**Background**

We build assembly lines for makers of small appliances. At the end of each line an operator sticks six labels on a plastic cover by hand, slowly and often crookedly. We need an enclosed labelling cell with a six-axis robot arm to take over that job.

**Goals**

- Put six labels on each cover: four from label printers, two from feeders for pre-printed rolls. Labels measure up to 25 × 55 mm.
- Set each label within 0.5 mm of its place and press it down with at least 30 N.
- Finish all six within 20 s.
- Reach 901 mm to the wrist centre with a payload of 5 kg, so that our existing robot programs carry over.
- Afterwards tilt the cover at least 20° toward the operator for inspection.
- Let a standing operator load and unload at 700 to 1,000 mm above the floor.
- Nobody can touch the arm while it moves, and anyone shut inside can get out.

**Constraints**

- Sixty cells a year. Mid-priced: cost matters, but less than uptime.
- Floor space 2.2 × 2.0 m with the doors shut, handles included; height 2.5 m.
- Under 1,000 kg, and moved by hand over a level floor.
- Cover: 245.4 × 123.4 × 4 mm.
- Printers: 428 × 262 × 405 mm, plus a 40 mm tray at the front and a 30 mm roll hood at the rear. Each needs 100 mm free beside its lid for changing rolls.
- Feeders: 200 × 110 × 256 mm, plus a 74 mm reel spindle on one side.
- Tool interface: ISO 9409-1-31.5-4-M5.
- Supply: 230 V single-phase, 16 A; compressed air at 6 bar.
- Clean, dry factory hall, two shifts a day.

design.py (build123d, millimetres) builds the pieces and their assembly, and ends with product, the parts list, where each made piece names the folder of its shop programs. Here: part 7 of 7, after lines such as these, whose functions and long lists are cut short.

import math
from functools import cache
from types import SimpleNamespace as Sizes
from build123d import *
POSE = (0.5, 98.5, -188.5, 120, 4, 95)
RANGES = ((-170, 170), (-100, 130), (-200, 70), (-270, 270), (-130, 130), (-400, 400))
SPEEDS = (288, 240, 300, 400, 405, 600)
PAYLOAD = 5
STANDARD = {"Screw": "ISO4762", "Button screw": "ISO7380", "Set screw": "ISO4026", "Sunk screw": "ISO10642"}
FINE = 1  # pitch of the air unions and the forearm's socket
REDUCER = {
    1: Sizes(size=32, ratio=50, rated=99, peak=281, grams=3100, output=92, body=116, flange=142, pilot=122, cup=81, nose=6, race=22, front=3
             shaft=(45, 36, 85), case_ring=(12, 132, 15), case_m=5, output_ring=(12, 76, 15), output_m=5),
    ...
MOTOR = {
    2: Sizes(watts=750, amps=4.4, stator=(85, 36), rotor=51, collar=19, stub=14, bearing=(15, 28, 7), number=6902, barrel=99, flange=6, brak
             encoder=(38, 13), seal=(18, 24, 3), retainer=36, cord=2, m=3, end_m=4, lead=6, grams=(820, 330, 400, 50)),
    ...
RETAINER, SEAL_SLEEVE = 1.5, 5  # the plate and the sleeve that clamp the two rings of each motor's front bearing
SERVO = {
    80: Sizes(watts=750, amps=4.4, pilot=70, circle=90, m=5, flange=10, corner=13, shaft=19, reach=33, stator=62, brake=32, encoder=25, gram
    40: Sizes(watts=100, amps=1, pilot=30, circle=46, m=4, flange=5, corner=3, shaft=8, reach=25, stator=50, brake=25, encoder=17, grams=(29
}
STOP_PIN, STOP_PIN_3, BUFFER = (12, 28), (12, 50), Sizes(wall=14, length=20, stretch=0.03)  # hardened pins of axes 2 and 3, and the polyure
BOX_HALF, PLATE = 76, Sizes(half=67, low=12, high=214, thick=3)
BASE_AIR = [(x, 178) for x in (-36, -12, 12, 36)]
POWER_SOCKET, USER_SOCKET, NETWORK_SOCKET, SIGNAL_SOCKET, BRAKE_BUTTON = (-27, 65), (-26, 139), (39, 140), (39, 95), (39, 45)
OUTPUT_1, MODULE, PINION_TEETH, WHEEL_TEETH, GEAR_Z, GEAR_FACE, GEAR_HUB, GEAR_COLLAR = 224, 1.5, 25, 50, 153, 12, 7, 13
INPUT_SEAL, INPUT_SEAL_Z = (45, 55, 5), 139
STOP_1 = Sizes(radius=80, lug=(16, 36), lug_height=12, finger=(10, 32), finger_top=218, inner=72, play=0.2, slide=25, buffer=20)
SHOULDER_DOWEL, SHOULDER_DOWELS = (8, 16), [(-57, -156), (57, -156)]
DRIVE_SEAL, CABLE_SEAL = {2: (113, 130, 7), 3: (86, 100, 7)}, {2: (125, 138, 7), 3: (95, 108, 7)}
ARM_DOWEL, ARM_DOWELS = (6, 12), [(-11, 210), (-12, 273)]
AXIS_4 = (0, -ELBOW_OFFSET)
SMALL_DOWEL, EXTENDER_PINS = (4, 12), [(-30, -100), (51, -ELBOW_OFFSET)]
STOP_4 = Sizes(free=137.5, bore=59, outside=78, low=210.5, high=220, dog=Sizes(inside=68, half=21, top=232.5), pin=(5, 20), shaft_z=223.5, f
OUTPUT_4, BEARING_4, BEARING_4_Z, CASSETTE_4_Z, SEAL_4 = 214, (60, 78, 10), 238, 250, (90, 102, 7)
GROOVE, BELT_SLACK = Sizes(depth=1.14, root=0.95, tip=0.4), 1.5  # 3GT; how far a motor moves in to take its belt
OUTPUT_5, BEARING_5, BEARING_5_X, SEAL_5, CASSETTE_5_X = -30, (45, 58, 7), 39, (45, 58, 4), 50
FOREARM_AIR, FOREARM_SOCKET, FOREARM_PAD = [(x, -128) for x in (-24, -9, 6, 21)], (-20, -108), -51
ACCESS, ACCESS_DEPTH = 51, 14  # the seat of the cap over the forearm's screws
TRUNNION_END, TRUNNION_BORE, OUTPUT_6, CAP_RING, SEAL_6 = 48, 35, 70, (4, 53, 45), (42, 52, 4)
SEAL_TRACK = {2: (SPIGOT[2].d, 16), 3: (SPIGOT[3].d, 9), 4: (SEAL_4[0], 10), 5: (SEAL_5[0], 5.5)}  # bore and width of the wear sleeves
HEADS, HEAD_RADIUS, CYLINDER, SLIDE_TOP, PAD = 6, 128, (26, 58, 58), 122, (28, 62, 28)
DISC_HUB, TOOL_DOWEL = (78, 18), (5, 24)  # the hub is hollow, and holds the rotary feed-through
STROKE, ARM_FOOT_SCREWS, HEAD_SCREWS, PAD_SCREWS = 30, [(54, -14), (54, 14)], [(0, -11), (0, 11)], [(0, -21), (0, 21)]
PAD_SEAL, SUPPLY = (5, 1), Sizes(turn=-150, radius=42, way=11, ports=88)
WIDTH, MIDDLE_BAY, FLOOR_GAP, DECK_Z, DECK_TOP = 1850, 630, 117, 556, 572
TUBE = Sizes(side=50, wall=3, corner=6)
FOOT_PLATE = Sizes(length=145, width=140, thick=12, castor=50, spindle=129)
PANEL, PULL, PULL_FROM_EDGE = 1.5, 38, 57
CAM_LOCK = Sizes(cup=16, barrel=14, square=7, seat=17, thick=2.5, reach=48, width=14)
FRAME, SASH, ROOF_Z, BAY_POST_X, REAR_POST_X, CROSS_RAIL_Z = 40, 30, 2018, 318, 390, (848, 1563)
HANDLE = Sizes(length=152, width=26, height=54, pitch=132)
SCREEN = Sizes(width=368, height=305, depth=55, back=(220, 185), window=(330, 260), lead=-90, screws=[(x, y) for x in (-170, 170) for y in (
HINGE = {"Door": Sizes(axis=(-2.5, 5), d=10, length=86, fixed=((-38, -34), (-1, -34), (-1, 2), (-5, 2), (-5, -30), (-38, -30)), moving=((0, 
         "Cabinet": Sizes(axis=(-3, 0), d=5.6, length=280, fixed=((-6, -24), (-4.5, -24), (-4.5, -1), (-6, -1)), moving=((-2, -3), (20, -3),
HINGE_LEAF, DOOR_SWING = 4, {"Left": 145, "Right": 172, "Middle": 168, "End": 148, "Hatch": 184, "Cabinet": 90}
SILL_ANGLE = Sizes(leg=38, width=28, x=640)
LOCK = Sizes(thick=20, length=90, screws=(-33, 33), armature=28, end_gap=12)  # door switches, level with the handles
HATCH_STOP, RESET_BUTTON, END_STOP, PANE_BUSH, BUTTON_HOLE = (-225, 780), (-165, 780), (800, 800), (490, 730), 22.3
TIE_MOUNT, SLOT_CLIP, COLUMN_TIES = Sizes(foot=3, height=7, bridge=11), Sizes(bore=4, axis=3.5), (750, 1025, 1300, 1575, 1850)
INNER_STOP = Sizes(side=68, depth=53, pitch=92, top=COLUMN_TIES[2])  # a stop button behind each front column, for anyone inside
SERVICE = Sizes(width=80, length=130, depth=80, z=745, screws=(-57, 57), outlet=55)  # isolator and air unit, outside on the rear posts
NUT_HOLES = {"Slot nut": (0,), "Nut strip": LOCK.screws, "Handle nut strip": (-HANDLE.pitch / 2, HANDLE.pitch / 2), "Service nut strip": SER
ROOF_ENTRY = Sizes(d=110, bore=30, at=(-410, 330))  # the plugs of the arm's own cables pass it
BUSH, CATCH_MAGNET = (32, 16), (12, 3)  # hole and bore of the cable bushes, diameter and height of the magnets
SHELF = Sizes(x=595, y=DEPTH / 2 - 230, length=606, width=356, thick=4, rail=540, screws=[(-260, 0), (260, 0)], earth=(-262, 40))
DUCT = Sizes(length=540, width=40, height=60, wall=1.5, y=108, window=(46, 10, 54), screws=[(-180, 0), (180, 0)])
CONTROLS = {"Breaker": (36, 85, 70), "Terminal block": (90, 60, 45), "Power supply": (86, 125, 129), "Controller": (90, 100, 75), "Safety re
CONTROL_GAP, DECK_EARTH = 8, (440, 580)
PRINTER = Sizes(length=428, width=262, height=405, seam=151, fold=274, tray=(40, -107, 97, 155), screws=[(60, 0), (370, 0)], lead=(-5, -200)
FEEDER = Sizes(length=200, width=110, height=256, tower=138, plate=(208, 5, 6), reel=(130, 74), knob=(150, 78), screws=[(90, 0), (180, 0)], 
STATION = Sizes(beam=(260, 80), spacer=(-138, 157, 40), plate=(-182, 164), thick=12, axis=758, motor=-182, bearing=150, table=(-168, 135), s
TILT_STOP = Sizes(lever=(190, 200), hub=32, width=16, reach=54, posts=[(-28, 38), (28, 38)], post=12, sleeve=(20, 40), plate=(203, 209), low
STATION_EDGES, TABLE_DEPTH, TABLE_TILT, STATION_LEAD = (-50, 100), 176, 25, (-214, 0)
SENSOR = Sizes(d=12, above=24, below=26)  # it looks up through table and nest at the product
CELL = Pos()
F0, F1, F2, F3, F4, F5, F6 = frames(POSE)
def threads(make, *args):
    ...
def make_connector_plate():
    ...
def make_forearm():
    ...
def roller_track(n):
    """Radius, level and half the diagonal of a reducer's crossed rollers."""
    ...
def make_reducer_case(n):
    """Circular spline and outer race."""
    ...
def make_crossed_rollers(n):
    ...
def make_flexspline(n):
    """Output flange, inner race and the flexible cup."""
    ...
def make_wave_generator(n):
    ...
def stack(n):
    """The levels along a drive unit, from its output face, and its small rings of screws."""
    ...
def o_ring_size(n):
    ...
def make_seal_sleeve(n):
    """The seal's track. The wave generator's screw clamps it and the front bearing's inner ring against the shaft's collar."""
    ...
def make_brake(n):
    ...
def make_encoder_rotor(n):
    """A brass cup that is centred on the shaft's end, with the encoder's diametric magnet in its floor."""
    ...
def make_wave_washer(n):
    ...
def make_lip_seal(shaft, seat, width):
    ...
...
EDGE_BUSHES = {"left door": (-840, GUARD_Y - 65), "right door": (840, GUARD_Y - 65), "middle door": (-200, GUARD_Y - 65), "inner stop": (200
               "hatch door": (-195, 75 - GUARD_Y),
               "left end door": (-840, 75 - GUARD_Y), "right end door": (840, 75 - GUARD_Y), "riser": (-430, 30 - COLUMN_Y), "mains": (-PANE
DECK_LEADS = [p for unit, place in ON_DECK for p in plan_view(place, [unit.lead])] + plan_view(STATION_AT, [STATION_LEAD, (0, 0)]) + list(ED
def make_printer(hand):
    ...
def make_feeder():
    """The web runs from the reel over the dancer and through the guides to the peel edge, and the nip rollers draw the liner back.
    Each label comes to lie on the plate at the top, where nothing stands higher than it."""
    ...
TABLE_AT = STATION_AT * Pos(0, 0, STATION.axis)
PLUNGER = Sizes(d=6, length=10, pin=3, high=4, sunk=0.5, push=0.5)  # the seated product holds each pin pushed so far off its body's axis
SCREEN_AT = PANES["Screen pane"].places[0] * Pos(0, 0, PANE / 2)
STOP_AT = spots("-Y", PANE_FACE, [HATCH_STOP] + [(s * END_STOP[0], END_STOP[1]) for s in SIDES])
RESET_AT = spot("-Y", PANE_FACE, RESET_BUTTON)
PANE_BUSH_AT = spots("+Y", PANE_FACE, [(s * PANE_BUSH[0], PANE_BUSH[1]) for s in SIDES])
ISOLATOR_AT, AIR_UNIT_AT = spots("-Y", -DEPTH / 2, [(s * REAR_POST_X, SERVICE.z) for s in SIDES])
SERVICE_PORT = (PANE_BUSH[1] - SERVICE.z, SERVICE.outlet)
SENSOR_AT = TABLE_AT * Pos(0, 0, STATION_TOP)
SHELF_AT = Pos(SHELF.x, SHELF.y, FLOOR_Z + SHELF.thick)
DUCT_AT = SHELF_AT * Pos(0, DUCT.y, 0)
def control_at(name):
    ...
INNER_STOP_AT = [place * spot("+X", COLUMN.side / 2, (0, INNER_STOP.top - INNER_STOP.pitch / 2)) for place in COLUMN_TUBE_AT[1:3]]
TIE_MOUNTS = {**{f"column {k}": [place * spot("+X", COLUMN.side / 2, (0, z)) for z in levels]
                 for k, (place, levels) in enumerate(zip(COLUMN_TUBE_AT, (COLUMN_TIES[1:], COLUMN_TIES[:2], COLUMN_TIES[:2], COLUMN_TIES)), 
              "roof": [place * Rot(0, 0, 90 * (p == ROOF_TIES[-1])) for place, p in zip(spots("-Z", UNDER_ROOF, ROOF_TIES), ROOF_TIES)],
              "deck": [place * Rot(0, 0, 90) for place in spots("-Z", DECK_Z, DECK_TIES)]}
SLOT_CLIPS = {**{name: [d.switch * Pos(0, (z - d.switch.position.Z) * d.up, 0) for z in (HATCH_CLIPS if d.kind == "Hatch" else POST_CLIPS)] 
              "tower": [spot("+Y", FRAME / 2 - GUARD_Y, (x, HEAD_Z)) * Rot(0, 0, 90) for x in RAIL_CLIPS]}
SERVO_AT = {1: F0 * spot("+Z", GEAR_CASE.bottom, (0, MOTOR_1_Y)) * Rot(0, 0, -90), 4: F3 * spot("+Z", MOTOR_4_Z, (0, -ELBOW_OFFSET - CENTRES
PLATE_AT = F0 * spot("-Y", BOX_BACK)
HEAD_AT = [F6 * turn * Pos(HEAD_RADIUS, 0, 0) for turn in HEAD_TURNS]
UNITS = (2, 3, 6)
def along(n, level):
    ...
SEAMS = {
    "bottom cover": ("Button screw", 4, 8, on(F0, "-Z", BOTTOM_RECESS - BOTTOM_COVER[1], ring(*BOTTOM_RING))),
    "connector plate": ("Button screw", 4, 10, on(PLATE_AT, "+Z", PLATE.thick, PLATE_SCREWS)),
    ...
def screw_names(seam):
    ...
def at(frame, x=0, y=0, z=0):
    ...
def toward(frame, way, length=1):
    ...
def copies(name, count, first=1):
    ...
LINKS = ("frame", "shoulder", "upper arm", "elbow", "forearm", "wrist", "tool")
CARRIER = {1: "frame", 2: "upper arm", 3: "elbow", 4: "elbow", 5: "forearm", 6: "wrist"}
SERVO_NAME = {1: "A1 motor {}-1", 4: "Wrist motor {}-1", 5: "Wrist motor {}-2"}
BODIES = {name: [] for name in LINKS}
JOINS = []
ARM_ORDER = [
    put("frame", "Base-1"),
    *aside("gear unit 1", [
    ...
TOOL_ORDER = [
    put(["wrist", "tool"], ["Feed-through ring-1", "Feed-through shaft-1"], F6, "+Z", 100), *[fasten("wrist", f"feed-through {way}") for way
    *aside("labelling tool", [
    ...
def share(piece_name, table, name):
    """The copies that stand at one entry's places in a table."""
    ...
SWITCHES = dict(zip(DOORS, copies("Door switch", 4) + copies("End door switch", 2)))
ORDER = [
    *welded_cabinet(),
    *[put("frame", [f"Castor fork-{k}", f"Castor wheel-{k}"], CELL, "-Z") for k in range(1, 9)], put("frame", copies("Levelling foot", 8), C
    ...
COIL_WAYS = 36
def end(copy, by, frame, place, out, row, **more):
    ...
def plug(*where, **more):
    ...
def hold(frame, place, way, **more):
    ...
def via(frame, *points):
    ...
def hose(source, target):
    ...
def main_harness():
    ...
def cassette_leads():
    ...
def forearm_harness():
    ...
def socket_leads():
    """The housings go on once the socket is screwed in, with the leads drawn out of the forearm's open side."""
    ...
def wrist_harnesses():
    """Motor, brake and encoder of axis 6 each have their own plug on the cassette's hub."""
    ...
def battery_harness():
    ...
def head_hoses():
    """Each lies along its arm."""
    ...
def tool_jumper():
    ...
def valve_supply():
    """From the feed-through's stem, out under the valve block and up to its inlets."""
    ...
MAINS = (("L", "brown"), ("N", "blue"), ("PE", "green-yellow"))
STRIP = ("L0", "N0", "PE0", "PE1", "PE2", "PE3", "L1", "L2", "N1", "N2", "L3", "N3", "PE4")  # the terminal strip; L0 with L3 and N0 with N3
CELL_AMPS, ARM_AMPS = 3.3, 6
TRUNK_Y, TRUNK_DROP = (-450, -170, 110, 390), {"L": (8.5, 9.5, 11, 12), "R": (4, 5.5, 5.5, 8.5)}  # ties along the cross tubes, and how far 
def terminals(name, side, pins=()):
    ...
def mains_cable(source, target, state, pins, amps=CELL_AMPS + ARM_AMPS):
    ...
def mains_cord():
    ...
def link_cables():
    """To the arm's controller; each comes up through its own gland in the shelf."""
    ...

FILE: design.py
def supply_harness():
    short = dict(zip(("breaker", "block", "supply", "plc", "safety", "contactor"), CONTROLS))
    ends = {key: terminals(name, "+Y", [pin for pin in STRIP if key == "block" and pin != "PE0"]) for key, name in short.items()}
    ends |= {"frame": end(screw_names("frame earth")[0], "ring M4", SHELF_AT, (*SHELF.earth, 0), "+Y", "+Z"), "deck": end(screw_names("deck earth")[0], "ring M4", CELL, (*DECK_EARTH, DECK_Z), "-X", "-Z")}
    holds = {f"at {key}": hold(control_at(name), (-20, 108, 25), "+X") for key, name in short.items() if key != "contactor"}
    runs = [[f"at {key}", length, key] for key, length in zip(short, (70, 80, 50, 60, 60))] + [{"via": list(run), "in": "Wiring duct-1"} for run in zip(holds, (73, 98, 98, 78), list(holds)[1:])]
    runs += [["at safety", 145, *via(DUCT_AT, (180, -15, 35)), "contactor"], *[[name, length, *via(DUCT_AT, (-DUCT.length / 2 - 12, -8, 35)), "at breaker"] for name, length in (("frame", 115), ("deck", 470))]]
    wires = []
    for k, (net, colour) in enumerate(MAINS[:2], 1):
        hops = ((f"{net}_ON", f"block.{net}0", f"breaker.{k}"), (net, f"breaker.{k + 2}", f"block.{net}1"), (net, f"block.{net}2", f"supply.{k}"))
        wires += [[*hop, f"1.5 mm2 {colour}", CELL_AMPS] for hop in hops]
    wires += [["PE", f"block.PE{k}", target, "1.5 mm2 green-yellow"] for k, target in enumerate(("supply.3", "frame.1", "deck.1"), 1)]
    for k, (unit, amps) in enumerate((("plc", 2.3), ("safety", 2), ("contactor", 6.4)), 2):
        wires += [[f"{unit.upper()}_24V", f"supply.{2 * k}", f"{unit}.1", "1.5 mm2 red", amps], ["CELL_0V", f"supply.{2 * k + 1}", f"{unit}.2", "1.5 mm2 white", amps]]
    signals = (("COIL_1", "contactor.3"), ("COIL_2", "contactor.4"), ("MIRROR_OUT", "contactor.5"), ("MIRROR_IN", "contactor.6"), ("SAFE", "plc.3"), ("UNLOCK", "plc.4"))
    wires += [[net, f"safety.{k}", target, "0.5 mm2 orange", 0.2] for k, (net, target) in enumerate(signals, 3)]
    return {"name": "Supply", "after": "@deck", "ends": ends, "holds": holds, "runs": runs, "wires": wires}


def tied(*run):
    return {"via": list(run), "cover": "ties"}


def mounts(name, radius, which=slice(None)):
    """Ties round a bundle of that radius, on some of one set of mounts."""
    m = TIE_MOUNT
    return {copy: hold(place, (0, m.bridge, m.height + radius + 0.2), "+Y", tie=copy) for copy, place in list(zip(share("Tie mount", TIE_MOUNTS, name), TIE_MOUNTS[name]))[which]}


def clips(name):
    return {copy: hold(place, (0, 0, SLOT_CLIP.axis), "+Y", by=copy) for copy, place in zip(share("Slot clip", SLOT_CLIPS, name), SLOT_CLIPS[name])}


def straight(holds):
    """A run through holds that stand in a row, drawn straight between them."""
    names = list(holds)
    return names[:1] + [step for a, b in zip(names, names[1:]) for step in (round(math.dist(holds[a]["at"], holds[b]["at"])) + 0.1, b)]


def to_trunk(length, bush):
    """On down through a bush in the deck, to the next tie of the nearer trunk, or from the front edge to its breakout."""
    x, y = bush
    under_tube = [(x, 0.95 * y, MIDDLE_RAIL_Z - TUBE.side)] * (abs(x) <= PANE_BUSH[0])
    nearest_tie = next((j for j, at_y in enumerate(TRUNK_Y) if at_y > y + 100), len(TRUNK_Y) - 1)
    return [length, *via(CELL, (x, y, DECK_TOP - 4), (x, y, DECK_Z - 12), *under_tube), "LR"[x > 0] + (" front" if y > COLUMN_Y else str(nearest_tie))]


def field_harness():
    """Every unit's cable is threaded by itself down through a bush in the deck, tied into a trunk under a cross tube, and given its ferrules or its plug at the controls."""
    tops = {"block": "Terminal block", "plc": "Controller", "safety": "Safety relay", "contactor": "Contactor"}
    ends = {key: terminals(name, "+Z") | {"fitted_in_place": True} for key, name in tops.items()} | {"feed": terminals("Terminal block", "-Y", STRIP[:3]) | {"fitted_in_place": True}}
    holds = {f"{side}{j}": hold(CELL, (s * MIDDLE_X, y, MIDDLE_RAIL_Z - TUBE.side / 2 - below), "+Y", tie=f"Cross tube-{k}")
             for side, s, k in (("L", -1, 4), ("R", 1, 2)) for j, (y, below) in enumerate(zip(TRUNK_Y, TRUNK_DROP[side]))}
    riser, overhead, by_screen = mounts("column 4", 4.5, slice(None, None, -1)), mounts("roof", 2, slice(4)), mounts("roof", 2.5, slice(-1, None))
    top = next(iter(riser))
    holds |= {"drop": hold(SHELF_AT, (-60, -60, 250), (1, 0.3, -0.5))} | riser | overhead | by_screen | clips("tower")
    holds |= {"L front": hold(CELL, (-245, 520, 455), (1, 1, -0.2)), "R front": hold(CELL, (345, 505, 460), (1, 0.4, -0.2))}
    last = len(TRUNK_Y) - 1
    runs = [tied(f"{side}{j}", 282, f"{side}{j + 1}") for side in "LR" for j in range(last)]
    runs += [tied(f"L{last}", 150, "L front", 845, *via(CELL, (0, 580, 440)), "drop"), tied(f"R{last}", 140, "R front", 210, "drop")]
    runs += [tied("drop", length, key) for key, length in zip(tops, (235, 220, 250, 335))] + [["drop", 265, "feed"]]
    cables = [mains_cable("isolator", "feed", "_ON", STRIP)]
    bus, power, safe = ("screened bus cable", 4, "plc", 0.1), ("2x1 screened cable", 5, "contactor", 3), ("screened sensor cable", 4, "safety", 0.3)

    def connect(name, socket, run, *leads):
        ends[name] = socket
        runs.append([name, *run])
        cables.extend({"kind": kind, "d": d, "from": name, "to": target, "amps": amps} for kind, d, target, amps in leads)

    def clamps(copy, frame, place, way):
        return plug(copy, "ferrule", frame, place, way, "+Y" if way[1] == "X" else "+X", pitch=3)

    def gather(name, bush, length, height=50):
        holds[name] = hold(CELL, (*bush, DECK_TOP + height), "+Z")
        runs.append([name, *to_trunk(length, bush)])

    for k, (place, bush, length, to_port) in enumerate(zip(PRINTER_AT, DECK_LEADS, (680, 720, 635, 335), (180, 190, 205, 220)), 1):
        copy, side = PRINTER_NAMES[k - 1].format(""), toward(place, "-Y")
        gather(copy, bush, length, 5)
        connect(f"inlet {k}", end(copy, "C13", place, (0, *PRINTER.inlet), "-X", "+Z", exit=side, after=copy), [190, copy], ("3x1 mains cord", 6.5, "block", 0.6))
        connect(f"network {k}", plug(copy, "RJ45", place, (0, *PRINTER.network), "-X", "+Z", exit=side), [135, copy], ("Cat6 screened", 5, f"port {k}", 0.1))
        connect(f"port {k}", plug("Controller-1", "RJ45", control_at("Controller"), (20 * k - 50, -35, CONTROLS["Controller"][2]), "+Z", "+X", keyed="any port serves"), [to_port, "drop"])
    for copy, place, bush, length in zip(copies("Label feeder", 2), FEEDER_AT, DECK_LEADS[len(PRINTER_AT):], (455, 455)):
        _, _, *below = to_trunk(length, bush)
        connect(copy, clamps(copy, place, (*FEEDER.lead, 0), "-Z"), [length, *below], power, bus)
    drive_bush, sensor_bush = plan_view(STATION_AT, [STATION_LEAD, (0, 0)])
    connect("table", clamps("Tilt drive-1", TABLE_AT, (*STATION_LEAD, -38), "-Z"), to_trunk(410, drive_bush), power, bus)
    connect("sensor", plug("Part sensor-1", "M12 4", SENSOR_AT, (0, 0, -SENSOR.below), "-Z", "+X"), to_trunk(540, sensor_bush), ("screened sensor cable", 4, "plc", 0.1))

    for name, length in (("hatch door", 410), ("left end door", 755), ("right end door", 750)):
        gather(name, EDGE_BUSHES[name], length)
    for k, ((name, d), first, length) in enumerate(zip(DOORS.items(), (100, 100, 90, 63, 120, 95), (310, 330, 465, 455, 150, 150))):
        x, z = (-34, 9) if d.kind == "End" else (0, LOCK.thick / 2)
        past_column = via(CELL, (-300, 10 - GUARD_Y, 900), (-245, 40 - GUARD_Y, 870)) * (d.kind == "Hatch")
        past_stile = via(CELL, (math.copysign(GUARD_X - 55, d.switch.position.X), 25 - GUARD_Y, 675)) * (d.kind == "End")
        down = [length, *past_column, *past_stile, name] if name in holds else to_trunk(length, EDGE_BUSHES[name])
        under_deck = mounts("deck", 2, slice(2 * k, 2 * k + 2))  # only the two outer front doors have so far to go
        if under_deck:
            down[-1:-1] = [*straight(under_deck), (335, 240)[k]]
        holds |= clips(name) | under_deck
        connect(f"{name} switch", plug(SWITCHES[name], "M12 8", d.switch, (x, -d.up * LOCK.length / 2, z), (0, -d.up, 0), "+X"), [first, *straight(clips(name)), *down], safe)
    for k, (place, bush, length) in enumerate(zip(INNER_STOP_AT, ("inner stop", "middle door"), (610, 540)), 1):
        on_column, (_, *down) = mounts(f"column {k + 1}", 2, slice(None, None, -1)), to_trunk(length, EDGE_BUSHES[bush])
        holds |= on_column
        connect(f"inner stop {k}", clamps(f"Inner stop-{k}", place, (0, -INNER_STOP.side / 2, 20), "-Y"),
                [185, *straight(on_column), length, *via(CELL, (1.25 * EDGE_BUSHES[bush][0], 612, 660)), *down], safe)
    for k, (place, name, length) in enumerate(zip(STOP_AT, ("hatch door", "left end door", "right end door"), (190, 235, 235)), 1):
        connect(f"stop {k}", clamps(f"Stop button-{k}", place, (0, 0, -40), "-Z"), [length, name], safe)
    connect("reset", clamps("Reset button-1", RESET_AT, (0, 0, -22), "-Z"), [195, "hatch door"], safe)

    under_rail, inside = UNDER_ROOF - 12, 14 - GUARD_Y
    connect("screen", clamps("Screen-1", SCREEN_AT, (SCREEN.lead, -SCREEN.height / 2, 10), "-Y"), [225, *via(CELL, (-120, inside + 60, under_rail)), *by_screen, 285, *via(CELL, (-370, -605, 1930)), top],
            ("screened 24 V and bus cable", 5, "plc", 1.1))
    connect("tower", clamps("Signal tower-1", CELL, (TOWER[0] + 9, TOWER[1], ROOF_Z + 18), "+X"),
            [205, *via(CELL, (*ROOF_BUSH, ROOF_Z), (*ROOF_BUSH, ROOF_Z - 18)), *straight(clips("tower")), 235, top], ("24 V signal cable", 4, "plc", 0.2))
    connect("user", plug("User socket-1", "M23 12", PLATE_AT, (*USER_SOCKET, PLATE.thick + 16), "+Z", "+Y", exit=[-1, 0, 0]), [380, *straight(overhead), 295, *via(CELL, (-370, -600, 1930)), top])
    cables.append({"kind": "3x0.34 IO-Link cable", "d": 4, "from": "user", "to": "plc", "amps": 0.35})
    runs.append([*straight(riser), *to_trunk(565, EDGE_BUSHES["riser"])])
    length, *down = to_trunk(725, EDGE_BUSHES["mains"])
    connect("isolator", clamps("Main switch-1", ISOLATOR_AT, (-SERVICE.width / 2, *SERVICE_PORT), "-X"), [length, *via(PANE_BUSH_AT[0], (0, 0, -5), (0, 0, 18)), *down])
    return {"name": "Field", "after": "Cable entry-1", "ends": ends, "holds": holds, "runs": runs, "cables": cables}


def air_supply():
    """5.5 bar, up a column and under the roof plate; a plug-in reducer takes the 6 mm hose to the arm's union."""
    ends = {"unit": end("Air unit-1", "fitting", AIR_UNIT_AT, (SERVICE.width / 2, *SERVICE_PORT), "+X", "+Y"),
            "base": end("Air union-4", "fitting", PLATE_AT, (*BASE_AIR[3], PLATE.thick + 11), "+Z", "+X")}
    riser, overhead = mounts("column 1", 3), mounts("roof", 3, slice(7, 3, -1))
    holds = riser | overhead
    run = ["unit", 470, *via(PANE_BUSH_AT[1], (0, 0, -5), (0, 0, 18)), *straight(riser), 295, *via(CELL, (370, -600, 1930)), *straight(overhead), 445, *via(CELL, (120, 320, 1830)), "base"]
    return {"name": "Air supply", "ends": ends, "holds": holds, "runs": [run], "cables": [hose("unit", "base") | {"d": 6}]}


HARNESSES = [main_harness(), cassette_leads(), forearm_harness(), socket_leads(), *wrist_harnesses(), battery_harness(), tool_jumper(), *valve_supply(), *head_hoses(),
             supply_harness(), field_harness(), mains_cord(), *link_cables(), air_supply()]


# ---------------------------------------------------------------- pieces
WHITE, CAST, ALLOY, SOFT_ALLOY, SHEET, STRONG_STEEL = "#e6e9e6 paint", "aluminium A356", "aluminium 6061-T6", "aluminium 5052-H32", "steel DC01", "structural steel S355"


def made(material, finish, *names):
    return {name: {"folder": name.lower().replace(" ", "_"), "material": material, "finish": finish} for name in names}


def bought(name, material, finish, grams, **more):
    return {"bought": name, "material": material, "finish": finish, "grams": round(grams, 1 + (grams < 1)), **more}


def male(d, pitch, length):
    return [{"male": True, "d": d, "pitch": pitch, "from": [0, 0, 0], "to": [0, 0, -length]}]


def female(d, pitch, length):
    return [{"male": False, "d": d, "pitch": pitch, "from": [0, 0, length], "to": [0, 0, 0]}]


def size_name(sizes):
    return "x".join(f"{size:g}" for size in sizes)


def drive_pieces():
    pieces = {}
    for n, r in REDUCER.items():
        kind = "" if not r.shaft else ", hollow shaft" if r.shaft[1] else ", input shaft"
        name = f"strain wave reducer size {r.size}, {r.ratio}:1, with crossed-roller bearing{kind}"
        parts = (("reducer case", "blackened steel", make_reducer_case(n)), ("crossed rollers", "chrome", make_crossed_rollers(n)),
                 ("flexspline", "steel", make_flexspline(n)), ("wave generator", "steel", make_wave_generator(n)))
        for part, finish, shape in parts:
            pieces[f"A{n} {part}"] = bought(name, "steel", finish, r.grams * shape.volume / sum(p[2].volume for p in parts))
        pieces[f"A{n} flexspline"]["threads"] = threads(make_flexspline, n)
    for n, m in MOTOR.items():
        motor, brake = f"frameless AC servo motor {size_name(m.stator)}, 200 V {m.watts} W {m.amps} A", f"spring-applied brake 24 V, {m.holds} N m"
        encoder = f"multi-turn absolute kit encoder {m.encoder[0]} mm with its matched magnet hub, 17 bit, RS-485, 5 V"
        pieces |= {f"A{n} stator": bought(motor, "steel", "copper", m.grams[0]), f"A{n} rotor": bought(motor, "steel", "blackened steel", m.grams[1]),
                   f"A{n} brake": bought(brake, "steel", "zinc steel", 0.9 * m.grams[2], threads=threads(make_brake, n)), f"A{n} brake disc": bought(brake, "steel", "dark grey paint", 0.1 * m.grams[2]),
                   f"A{n} encoder": bought(encoder, "plastic", "black plastic", 0.9 * m.grams[3]), f"A{n} encoder rotor": bought(encoder, "brass", "brass", 0.0085 * make_encoder_rotor(n).volume),
                   f"A{n} wave washer": bought(f"wave washer for a {m.bearing[1]} mm bearing seat, {2 * m.bearing[0]} N", "spring steel", "blackened steel", 0.0078 * make_wave_washer(n).volume, flexible=True),
                   f"A{n} motor bearing inner": {"bought": f"BEARING {m.number}"}, f"A{n} motor bearing outer": {"bought": f"BEARING {m.number}"},
                   f"A{n} O ring": {"bought": f"ORING {size_name(o_ring_size(n))}"},
                   f"A{n} seal sleeve": bought(f"hardened and ground inner ring {size_name((m.bearing[0], m.seal[0], SEAL_SLEEVE))}", "steel", "steel", 0.0078 * make_seal_sleeve(n).volume),
                   **made(SHEET, "zinc steel", f"A{n} bearing retainer"), **made(ALLOY, "aluminium", f"A{n} motor housing", f"A{n} end shield"), **made("steel C45", "steel", f"A{n} rotor shaft")}
    for prefix, frame in (("A1 motor", 80), ("Wrist motor", 40)):
        s = SERVO[frame]
        name = f"AC servo motor {frame} frame, 200 V {s.watts} W {s.amps} A, with 24 V brake and multi-turn absolute encoder"
        for part, finish, grams in zip(("stator", "rotor", "brake", "encoder"), ("black paint", "steel", "dark grey paint", "#b02820 plastic"), s.grams):
            pieces[f"{prefix} {part}"] = bought(name, "steel", finish, grams)
    return pieces


def arm_pieces():
    # The lip seals are made to order in these sizes, and drawn as fitted: free, their lips are 1 to 2 mm smaller. They keep grease in; the arm is IP40
    seals = {"Input seal": INPUT_SEAL, "A2 drive seal": DRIVE_SEAL[2], "A2 cable seal": CABLE_SEAL[2], "A3 drive seal": DRIVE_SEAL[3], "A3 cable seal": CABLE_SEAL[3],
             "A4 seal": SEAL_4, "A5 seal": SEAL_5, "A6 seal": SEAL_6, **{f"A{n} motor seal": m.seal for n, m in MOTOR.items()}}
    feed = "flat rotary feed-through for ISO 9409-1-31.5-4-M5, endless, with inlet arm: one air way 8 bar, three slip rings 24 V 2 A"
    cylinder = f"guided air cylinder, bore 12, stroke {STROKE}, spring return, hollow rod for vacuum"
    return {
        **made(CAST, WHITE, "Base", "Shoulder", "Shoulder cable housing", "Upper arm", "Arm cable housing", "Elbow housing", "Extender", "Forearm cable housing", "Wrist"),
        **made("PA12", WHITE, "Shoulder lid", "Shoulder drive cover", "Shoulder cable cover", "Arm drive cover", "Arm cable cover", "Elbow cover", "Inspection cap", "Belt cover",
               "Forearm cable cover", "Wrist cap"),
        **made("rubber NBR", "black rubber", "Shoulder drive gasket", "Shoulder cable gasket", "Arm gasket", "Elbow gasket", "Forearm gasket"),
        **made(SHEET, "zinc steel", "Bottom cover", "Cable bracket", "A2 tie bar", "A3 tie bar", "Hose bar", "A4 motor bracket", "A5 motor plate"),
        **made(ALLOY, "aluminium", "A4 motor pulley", "A4 input pulley", "A5 motor pulley", "A5 input pulley", "Tool disc", "Label pad"), **made(SOFT_ALLOY, "aluminium", "Tool arm"),
        **made(ALLOY, "black paint", "Nose ring"), **made("aluminium 7075-T6", "aluminium", "Drive shaft"), **made("acetal (POM)", "white plastic", "Cable sleeve", "Hose sleeve"),
        **made("alloy steel 42CrMo4", "steel", "Pinion", "Gear wheel", "A1 stop pin"), **made("silicone", "dark grey rubber", "Pad face"), **made("stainless steel 303", "stainless steel", "Tool flange"),
        **made("steel C45", "steel", "Gear case", "A4 stop ring"), **made("PA12", "white plastic", "Battery clip"), **made("FR4", "green plastic", "Interface board"),
        **{name: bought(f"radial shaft seal {size_name(size)} NBR", "rubber NBR", "black rubber", 0.002 * make_lip_seal(*size).volume) for name, size in seals.items()},
        **{f"A{n} wear sleeve": bought(f"thin-walled shaft wear sleeve {size_name(size)}, hard stainless steel, ground without lead", "steel", "stainless steel", 0.0078 * make_wear_sleeve(n).volume)
           for n, size in SEAL_TRACK.items()},
        **{f"A{n} bearing {part}": bought(f"ball bearing {number}-2RS, {size_name(size)}", "steel", "steel", portion * grams)
           for n, number, size, grams in ((4, 6812, BEARING_4, 105), (5, 6809, BEARING_5, 40)) for part, portion in (("inner", 0.35), ("outer", 0.65))},
        **{f"A{n} {part}": bought(f"clock-spring cassette, {ways} ways, {turn} degrees: a 600 V 4 A flat power cable and a screened flat signal cable", "plastic", finish, grams)
           for n, ways, turn, grams in ((4, COIL_WAYS, 560, 60), (5, 11, 280, 18)) for part, finish in (("cassette", "black plastic"), ("cassette hub", "#c8822a plastic"))},
        **{f"{kind} M{m}x{length}": {"bought": f"{STANDARD[kind]} M{m}x{length}"} for kind, m, length, _ in SEAMS.values()},
        "A4 belt": bought("toothed belt 219-3GT-6", "rubber CR", "black rubber", 4), "A5 belt": bought("toothed belt 294-3GT-6", "rubber CR", "black rubber", 5),
        "Connector plate": made(SHEET, "#b8bdb9 paint", "Connector plate")["Connector plate"] | {"threads": threads(make_connector_plate)},
        "Forearm": made(CAST, WHITE, "Forearm")["Forearm"] | {"threads": threads(make_forearm)},
        "A1 seal": bought("axial face seal 224x8 NBR", "rubber NBR", "black rubber", 45),
        "Access plug": bought(f"sealing cap {ACCESS}x4 NBR on steel", "rubber NBR", "light grey plastic", 12),
        **made("rubber PU", "black rubber", "A1 buffer", "A2 buffer", "A2 front buffer"), **made(STRONG_STEEL, "zinc steel", "A1 stop slide", "A1 stop plate", "A2 stop block"),
        "A3 back buffer": bought(f"polyurethane sleeve {size_name((STOP_PIN_3[0], STOP_PIN_3[0] + 2 * BUFFER.wall, BUFFER.length))}, 95 Shore A", "TPU", "black plastic", 28),
        **{name: bought(f"hardened dowel pin {size_name(size)} m6 to ISO 8734", "steel", "steel", size[0] ** 2 * size[1] / 162)
           for name, size in (("Stop pin", STOP_PIN), ("A3 stop pin", STOP_PIN_3), ("A4 stop pin", STOP_4.pin), ("A1 striker pin", STOP_1.lug), ("A1 finger pin", STOP_1.finger))},
        "A4 belt shim": bought(f"slotted laminated shim for M4, {BELT_SLACK} thick as peeled", "steel", "stainless steel", 1.2),
        "A3 buffer": bought("polyurethane buffer 32x19 with M5 stud", "plastic", "grey plastic", 22, threads=male(5, 0.8, 6)),
        **{f"{name} dowel": {"bought": f"ISO2338 {size_name(size)}"}
           for name, size in (("Shoulder", SHOULDER_DOWEL), ("Arm", ARM_DOWEL), ("Extender", SMALL_DOWEL), ("Forearm", SMALL_DOWEL), ("Tool", TOOL_DOWEL))},
        **{f"{name} diamond pin": bought(f"hardened locating pin {size_name(size)} with a diamond head and an m6 shank", "steel", "steel", size[0] ** 2 * size[1] / 200)
           for name, size in (("Arm", ARM_DOWEL), ("Extender", SMALL_DOWEL), ("Forearm", SMALL_DOWEL))},
        "Power socket": bought("heavy-duty bulkhead connector, 24 poles and earth, 250 V 16 A", "zinc", "grey paint", 260),
        "User socket": bought("M23 panel socket, 12 poles, 50 V 1 A, in an M32 adapter", "brass", "dark grey paint", 90, threads=male(32, 1.5, 12)),
        "Network socket": bought("Ethernet panel socket M22, 4 poles", "brass", "dark grey paint", 50, threads=male(22, 1.5, 12)),
        "Signal socket": bought("circular panel socket M22, 6 poles, 50 V 2 A", "brass", "dark grey paint", 45, threads=male(22, 1.5, 12)),
        "Forearm socket": bought("circular panel socket M12 with leads, 17 poles, 50 V 1.5 A", "brass", "chrome", 16, threads=male(12, FINE, 12)),
        "Brake button": bought("push button 22 mm, changeover, 24 V 5 A", "plastic", "dark grey plastic", 25, threads=male(22, 1.5, 12)),
        "Panel nut M32": bought("panel nut M32x1.5", "brass", "chrome", 18, threads=female(32, 1.5, 5)),
        "Panel nut M22": bought("panel nut M22x1.5", "brass", "chrome", 8, threads=female(22, 1.5, 4)),
        "Air union": bought("push-in bulkhead union M8 for 4 mm hose, 10 bar", "brass", "chrome", 10, threads=male(8, FINE, 12)),
        "Battery": bought("primary lithium cell 14505, 3.6 V 2.4 Ah, sleeved, with fuse, lead and plug", "plastic", "#30509a plastic", 19),
        "Foot washer": {"bought": "ISO7089 M12"}, "Union nut": {"bought": "ISO4035 M8x1"}, "Earth nut": {"bought": "ISO4032 M4"}, "Pad seal": {"bought": f"ORING {size_name(PAD_SEAL)}"},
        "Feed-through shaft": bought(feed, "steel", "steel", 170), "Feed-through ring": bought(feed, "aluminium", "black paint", 75),
        "Head cylinder": bought(cylinder, "aluminium", "aluminium", 200, threads=threads(make_cylinder)), "Head slide": bought(cylinder, "steel", "steel", 120, threads=threads(make_slide)),
        "Valve block": bought("valve block, 6 stroke valves and 6 air-saving vacuum ejectors (0.4 mm nozzle, 6.5 Nl/min), each with suction valve, blow-off valve and switch, IO-Link, 24 V 8 W",
                              "aluminium", "grey paint", 520),
    }


# ---------------------------------------------------------------- motion
AXES = {1: (F1, "+Z"), 2: (F2, "-X"), 3: (F3, "-X"), 4: (F4, "+Z"), 5: (F5, "-X"), 6: (F6, "+Z")}


def hinge(name, parent, child, place, n, **more):
    return {"name": name, "type": "hinge", "on": parent, "moves": child, "at": at(place), "axis": toward(*AXES[n]), **more}


def arm_joints():
    joints = [hinge(f"axis {n}", LINKS[n - 1], LINKS[n], along(n, roller_track(n)[1]), n, range=[end - POSE[n - 1] for end in RANGES[n - 1]]) for n in AXES]
    joints += [hinge(f"rotor {n}", CARRIER[n], f"rotor {n}", SERVO_AT[n] if n in SERVO_AT else along(n, stack(n).stator), n) for n in AXES]
    joints += [hinge(f"input {n}", CARRIER[n], f"input {n}", along(n, REDUCER[n].length - 2), n) for n in SERVO_AT]
    joints.append(hinge("stop ring", "elbow", "stop ring", F3 * Pos(*AXIS_4, (STOP_4.low + STOP_4.high) / 2), 4, range=[-STOP_4.free, STOP_4.free]))
    return joints + [{"name": f"head {k}", "type": "slide", "on": "tool", "moves": f"head {k}", "at": at(head, z=SLIDE_TOP - 30), "axis": toward(F6, "+Z"), "range": [0, STROKE]}
                     for k, head in enumerate(HEAD_AT, 1)]


def couples():
    reducers = [{"follows": f"rotor {n}" if n in UNITS else f"input {n}", "drive": f"axis {n}", "ratio": r.ratio * (1 if CARRIER[n] == LINKS[n] else -1),
                 "between": [f"A{n} wave generator-1", f"A{n} flexspline-1"], "unit": True} for n, r in REDUCER.items()]
    return reducers + [{"follows": "rotor 1", "drive": "input 1", "ratio": -WHEEL_TEETH / PINION_TEETH, "between": ["Pinion-1", "Gear wheel-1"]},
                       {"follows": "rotor 4", "drive": "input 4", "between": ["A4 motor pulley-1", "A4 input pulley-1"], "belt": "A4 belt-1"},
                       {"follows": "rotor 5", "drive": "input 5", "between": ["A5 motor pulley-1", "A5 input pulley-1"], "belt": "A5 belt-1"}]


def drives():
    """Rated and peak are the reducers' torques, or the cylinders' forces at 5 bar less their springs."""
    motors = {n: [f"A{n} {part}-1" if n in UNITS else SERVO_NAME[n].format(part) for part in ("stator", "rotor")] for n in AXES}
    return [{"joint": f"axis {n}", "by": motors[n], "rated": r.rated, "peak": r.peak, "speed": SPEEDS[n - 1], "brake": True} for n, r in REDUCER.items()] + [
        {"joint": f"head {k}", "by": [f"Head cylinder-{k}", f"Head slide-{k}"], "rated": 35, "peak": 45, "speed": 300} for k in range(1, HEADS + 1)]


# ---------------------------------------------------------------- the cell as a whole
STEEL, EXTRUDED, TEAL, FRAME_PAINT = "mild steel S235", "aluminium 6063-T6", "#55a5a5 paint", "#7f7872 paint"

def cell_pieces():
    printer, castor = "thermal-transfer label printer, 4 inch, with peeler and folding lid, 230 V 120 W", "swivel castor 75 mm, M12 stem, 150 kg"
    drive, flange = "flat servo actuator 78 mm, 100:1, with brake, encoder and driver, 24 V 3 A", "two-bolt flange bearing, bore 12"
    feeder = "label feeder for pre-printed rolls, with peel edge and pick-up plate, 24 V 40 W"
    pull, switch = f"snap-in flush pull {PULL} mm with key lock", "coded two-channel guard lock, spring-locked, power to release, 1,500 N, with escape release, 24 V 6 W"
    hinges = {"Door": ("torque hinge 86 mm for 8 mm slots, two screws a leaf, 3 N m", "aluminium", 50), "Cabinet": ("weld-on torque hinge 280 mm, 1 N m", "steel", 95)}
    return {
        **made(STEEL, FRAME_PAINT, *TUBES, "Deck strip", "Bed strip", "Foot plate", "Control shelf"), **made(STEEL, "black paint", "Tie tab"), **made(SHEET, TEAL, *PANELS, "Cabinet door"),
        **made(EXTRUDED, "#3a3a40 paint", *PROFILES), **made("PC", "clear", *PANES), **made(SOFT_ALLOY, "#3a3a40 paint", "Roof"),
        **made(ALLOY, "aluminium", "Deck", "Roof plate", "Pillar", "Station beam", "Station spacer", "Station plate", "Motor cheek", "Bearing cheek", "Station rib", "Table rest", "Idle trunnion", "Table"),
        **made(STEEL, "blackened steel", "Tilt lever", "Tilt post"), **made(ALLOY, "aluminium", "Post plate"),
        "Tilt buffer": bought(f"polyurethane sleeve {size_name((TILT_STOP.post, *TILT_STOP.sleeve))}, 95 Shore A", "TPU", "black plastic", 10),
        **made(ALLOY, "dark grey paint", "Drive trunnion"), **made("acetal (POM)", "grey plastic", "Nest"), **made("stainless steel 303", "stainless steel", "Table shaft"),
        **{f"{kind} hinge{part}": bought(name, material, "black paint", grams) for kind, (name, material, grams) in hinges.items() for part in ("", " leaf")},
        "Castor fork": bought(castor, "steel", "blackened steel", 380, threads=male(12, 1.75, 1 - FOOT_PLATE.thick)), "Castor wheel": bought(castor, "plastic", "black plastic", 170),
        "Levelling foot": bought("levelling foot 60 mm, M16x100, 800 kg", "steel", "zinc steel", 330, threads=[male(16, 2, 0)[0] | {"from": [0, 0, 32], "to": [0, 0, FLOOR_GAP + 15]}]),
        **made(STEEL, "#3a3a40 paint", "Column", "Column flange", "Column cap"), **made(STEEL, FRAME_PAINT, "Column pad"), "Catch tab": made(STEEL, FRAME_PAINT, "Tie tab")["Tie tab"],
        "Catch magnet": {"bought": f"MAGNET {size_name(CATCH_MAGNET)}"}, "Lock nut": {"bought": "ISO4032 M16"}, "Cable gland": {"bought": "GLAND M16"},
        "Cable bush": bought(f"ribbed split cable bush for a {BUSH[0]} mm hole, with sealing membrane, IP54", "rubber NBR", "black rubber", 12),
        **made(SOFT_ALLOY, "aluminium", *FLOORS), "Wiring duct": bought(f"slotted wiring duct {DUCT.width} x {DUCT.height} with lid, {DUCT.length} long", "PVC", "grey plastic", 190),
        "Tie mount": bought("screw-on cable tie mount for M4", "PA6", "black plastic", 1.2), "Slot clip": bought(f"snap-in clip for a {SLOT_CLIP.bore} mm cable in an 8 mm slot", "PA6", "black plastic", 0.9),
        "Joint cap": bought(f"snap-in cap {FRAME} x {FRAME} for an 8 mm slot", "PA6", "black plastic", 6),
        "Inner stop": bought("enclosed emergency stop button, latching, two opening contacts, 24 V 2 A", "plastic", "#c0281e plastic", 180),
        "Cable entry": bought(f"split cable entry for a {ROOF_ENTRY.d} mm hole", "rubber NBR", "black rubber", 110),
        "Sill angle": bought(f"die-cast angle bracket {SILL_ANGLE.leg} x {SILL_ANGLE.width} for 8 mm slots", "aluminium", "aluminium", 30),
        "Air unit": bought("air service unit G1/4: lockable shut-off and vent valve, 5 um filter and regulator, 10 bar", "aluminium", "grey paint", 600),
        "Mounting rail": bought(f"mounting rail TS 35 x 7.5, {SHELF.rail} long", "steel", "zinc steel", 150),
        "Main switch": bought("enclosed rotary isolator with padlock handle and two cable glands, 2 poles and earth terminal, 230 V 16 A, IP65", "plastic", "#e0c020 plastic", 320),
        "Breaker": bought("circuit breaker with residual-current trip, 230 V C10 A, 30 mA", "plastic", "light grey plastic", 220),
        "Terminal block": bought("finger-safe terminal strip: two three-wire feed-through terminals, bridged groups for L and N of 8 clamps each and one for PE of 10, 230 V 24 A", "plastic", "grey plastic", 200),
        "Power supply": bought("rail power supply 230 V to 24 V 20 A, with four outputs each fused at 8 A, short-circuit proof", "aluminium", "aluminium", 1500),
        "Controller": bought("programmable controller 24 V 12 W with a five-port Ethernet switch, PROFINET, IO-Link master and 24 V outputs fused at 1 or 2 A", "plastic", "dark grey plastic", 420),
        "Safety relay": bought("safety controller 24 V 5 W, sixteen two-channel inputs fused at 1 A, four stop outputs with feedback, six outputs for lock solenoids", "plastic", "#e0c020 plastic", 300),
        "Contactor": bought("safety contactor pair, in series, with mirror contacts, coils 24 V 3 W, contacts 24 V 16 A", "plastic", "grey plastic", 600),
        "Door switch": bought(switch, "plastic", "#3a3a40 plastic", 260), "End door switch": bought(switch + ", on an angle foot", "plastic", "#3a3a40 plastic", 300),
        "Door armature": bought("coded tongue for a guard lock", "steel", "blackened steel", 90),
        "Wide armature": bought("coded tongue for a guard lock, on an offset plate", "steel", "blackened steel", 150),
        "Reset button": bought("push button 22 mm, closing contact, 24 V 2 A", "plastic", "#30509a plastic", 25, threads=male(22, 1.5, 12)),
        "Part sensor": bought("diffuse light sensor M12 with background suppression, 100 mm, 24 V 0.5 W", "brass", "chrome", 25, threads=male(SENSOR.d, FINE, SENSOR.below)),
        "Sensor nut": bought("panel nut M12x1", "brass", "chrome", 4, threads=female(SENSOR.d, FINE, 4)),
        "Stop button": bought("emergency stop button 22 mm, latching, two opening contacts, 24 V 2 A", "plastic", "#c0281e plastic", 45, threads=male(22, 1.5, 14)),
        "Stop button nut": bought("panel nut M22x1.5", "brass", "chrome", 8, threads=female(22, 1.5, 4)),
        "Workpiece": bought("cover to be labelled", "plastic", "grey plastic", 130, prop=True),
        "Nest plunger": bought(f"press-in spring plunger {size_name((PLUNGER.d, PLUNGER.length))} with side thrust, pin {PLUNGER.pin} mm, 10 N at {PLUNGER.push} mm", "steel", "steel", 2),
        "Flush pull": bought(pull, "plastic", "#3c8484 plastic", 8), "Lock barrel": bought(pull, "zinc", "#3c8484 paint", 12, threads=threads(make_lock_barrel)),
        "Lock cam": bought(f"cranked cam {CAM_LOCK.reach} mm for a {CAM_LOCK.square} mm square", "steel", "zinc steel", 15),
        "Handle": bought(f"bow handle, holes {HANDLE.pitch} apart", "plastic", "black plastic", 70),
        **{kind: bought((f"sliding nut strip, 2 x M6 at {2 * holes[1]:g}," if holes[1:] else "sliding nut M6") + " for 8 mm slot", "steel", "zinc steel", 0.0078 * make_slot_nut(kind).volume,
                        threads=threads(make_slot_nut, kind)) for kind, holes in NUT_HOLES.items()},
        "Signal tower": bought("signal tower 50 mm, three LED tiers, 24 V 3 W, M8 stem", "plastic", "light grey plastic", 260, threads=male(8, 1.25, 18)),
        "Screen": bought("touch screen 17 inch, 24 V 25 W", "plastic", "#3c4848 plastic", 3800, threads=threads(make_screen)),
        **{name + part: bought(f"{side} {printer}", material, finish, grams, **({} if part else {"threads": threads(make_printer, hand)}))
           for name, side, hand, lid, window in (("Printer", "right-hand", 1, "#18a0a0 plastic", "#7d8428 plastic"), ("Left-hand printer", "left-hand", -1, "#8a9896 plastic", "#748280 plastic"))
           for part, material, finish, grams in (("", "steel", "#9aa5a3 paint", 15000), (" lid", "plastic", lid, 200), (" window", "plastic", window, 80), (" hood", "plastic", lid, 60))},
        "Label feeder": bought(feeder, "aluminium", "#a4b0b2 paint", 4350, threads=threads(make_feeder)),
        **{f"Feeder {name} roller": bought(feeder, "aluminium", "black rubber", 45) for name in ("drive", "pinch")},
        **{name: bought(feeder, "plastic", "black plastic", grams) for name, grams in (("Dancer knob", 12), ("Label brake knob", 12), ("Reel collar", 6), ("Reel brake knob", 30))},
        "Tilt drive": bought(drive, "steel", "black paint", 1100), "Tilt drive output": bought(drive, "steel", "steel", 85),
        "Flange bearing": bought(flange, "cast iron", "black paint", 650), "Flange bearing inner": bought(flange, "steel", "steel", 110),
    }


def cell_joints():
    def swing(name, place, kind, k, angle):
        x, z = HINGE[kind].axis
        return {"name": name, "type": "hinge", "on": "frame", "moves": name, "at": at(place, x, 0, z), "axis": toward(place, "-Y"), "range": [0, angle],
                "holds_by": [f"{kind} hinge-{k}", f"{kind} hinge leaf-{k}"]}

    return [*(swing(name, d.place * Pos(0, d.hinges[1], 0), "Door", 2 * k, DOOR_SWING[d.kind]) for k, (name, d) in enumerate(DOORS.items(), 1)),
            *(swing(f"cabinet door {k}", place, "Cabinet", k, DOOR_SWING["Cabinet"]) | {"after": {f"cabinet lock {k}": 90}} for k, place in enumerate(CABINET_DOOR_AT, 1)),
            *({"name": f"cabinet lock {k}", "type": "hinge", "on": f"cabinet door {k}", "moves": f"cabinet lock {k}", "at": at(place * PULL_AT, z=3 - CAM_LOCK.cup), "axis": [0, 1, 0],
               "holds_by": [f"Flush pull-{k}", f"Lock barrel-{k}"]} for k, place in enumerate(CABINET_DOOR_AT, 1)),
            {"name": "tilt", "type": "hinge", "on": "frame", "moves": "table", "at": at(TABLE_AT, STATION.motor - 15), "axis": [1, 0, 0], "range": [0, TABLE_TILT]}]


def go(angles, seconds):
    return {"move": {f"axis {n}": round(angle - start, 1) for n, (angle, start) in enumerate(zip(angles, POSE), 1)}, "seconds": seconds}


def stroke(head):
    """The pad meets label or work 5 mm before the end of its stroke, and presses with 35 N."""
    return [{"move": {f"head {head}": travel}, "seconds": 0.15} for travel in (STROKE - 5.5, 0)]


def folded(swing, roll, seconds):
    return go((swing, 91.6, -196.1, 180, -14.5, roll), seconds)


def pick(head, swing, roll):
    return [folded(swing, roll, 0.8), go((swing, 78.2, -181.6, 180, -13.4, roll), 0.3), *stroke(head), folded(swing, roll, 0.3)]


def visit(head, swing, lift, fold, roll):
    return [go((swing, lift, fold, 180, lift + fold + 90, roll), 0.4), *stroke(head)]


SHOW = [*pick(5, 63.5, 56.5), *pick(3, -63.5, 123.5), folded(-25, 85, 0.3), *visit(4, -9.5, 92.8, -164.7, 54.5),
        *visit(5, 21.5, 86.6, -195.7, 8.5), *visit(4, 3.5, 85.5, -197.2, 86.5), *visit(3, -15, 86, -196.6, 165),
        go(POSE, 0.4), *({"move": {"tilt": angle}, "seconds": 0.3} for angle in (TABLE_TILT, 0))]

if __name__ == "__main__":
    product = {
        "name": "Labelling cell with a hanging six-axis robot",
        "yearly": 60,
        "pieces": drive_pieces() | arm_pieces() | cell_pieces(),
        "bodies": BODIES,
        "joins": JOINS,
        "joints": arm_joints() + cell_joints(),
        "couples": couples(),
        "followers": [{"joint": "stop ring", "between": ["A4 stop ring-1", "A4 stop pin-1"], "pushed": True}],
        "drives": drives() + [{"joint": "tilt", "by": ["Tilt drive-1", "Tilt drive output-1"], "rated": 6.8, "peak": 28, "speed": 180, "brake": True}],
        "tools": [{"on": "Tool flange-1", "at": at(F6), "payload_kg": PAYLOAD}],  # the tool that is drawn takes 4.4 kg of these 5
        # These pairs of pin holes get their last pass with both pieces clamped together, and the pieces then stay a pair.
        "tolerances": {"together": [["Shoulder", "Shoulder cable housing"], ["Shoulder cable housing", "A2 stop block"], ["Upper arm", "A2 stop block"]]},
        "harnesses": HARNESSES,
        "order": ORDER,
        "show": SHOW,
        # The arm weighs 54 kg; the tool's 4.4 kg and the cell's 655 kg are estimates.
        "spec": {"grams": 54000 + 4400 + 655000, "size": [None, None, 2241], "volts": 230, "watts": round(230 * (CELL_AMPS + ARM_AMPS), -2), "mates": [["Tool flange-1", "PCD 31.5"]],
                 "flows": [{"of": "air", "bar": 5, "in": at(PLATE_AT, *BASE_AIR[0], PLATE.thick + 9), "out": at(F4, FOREARM_AIR[0][0], FOREARM_PAD - 9, FOREARM_AIR[0][1]), "bore": 2}]},
    }
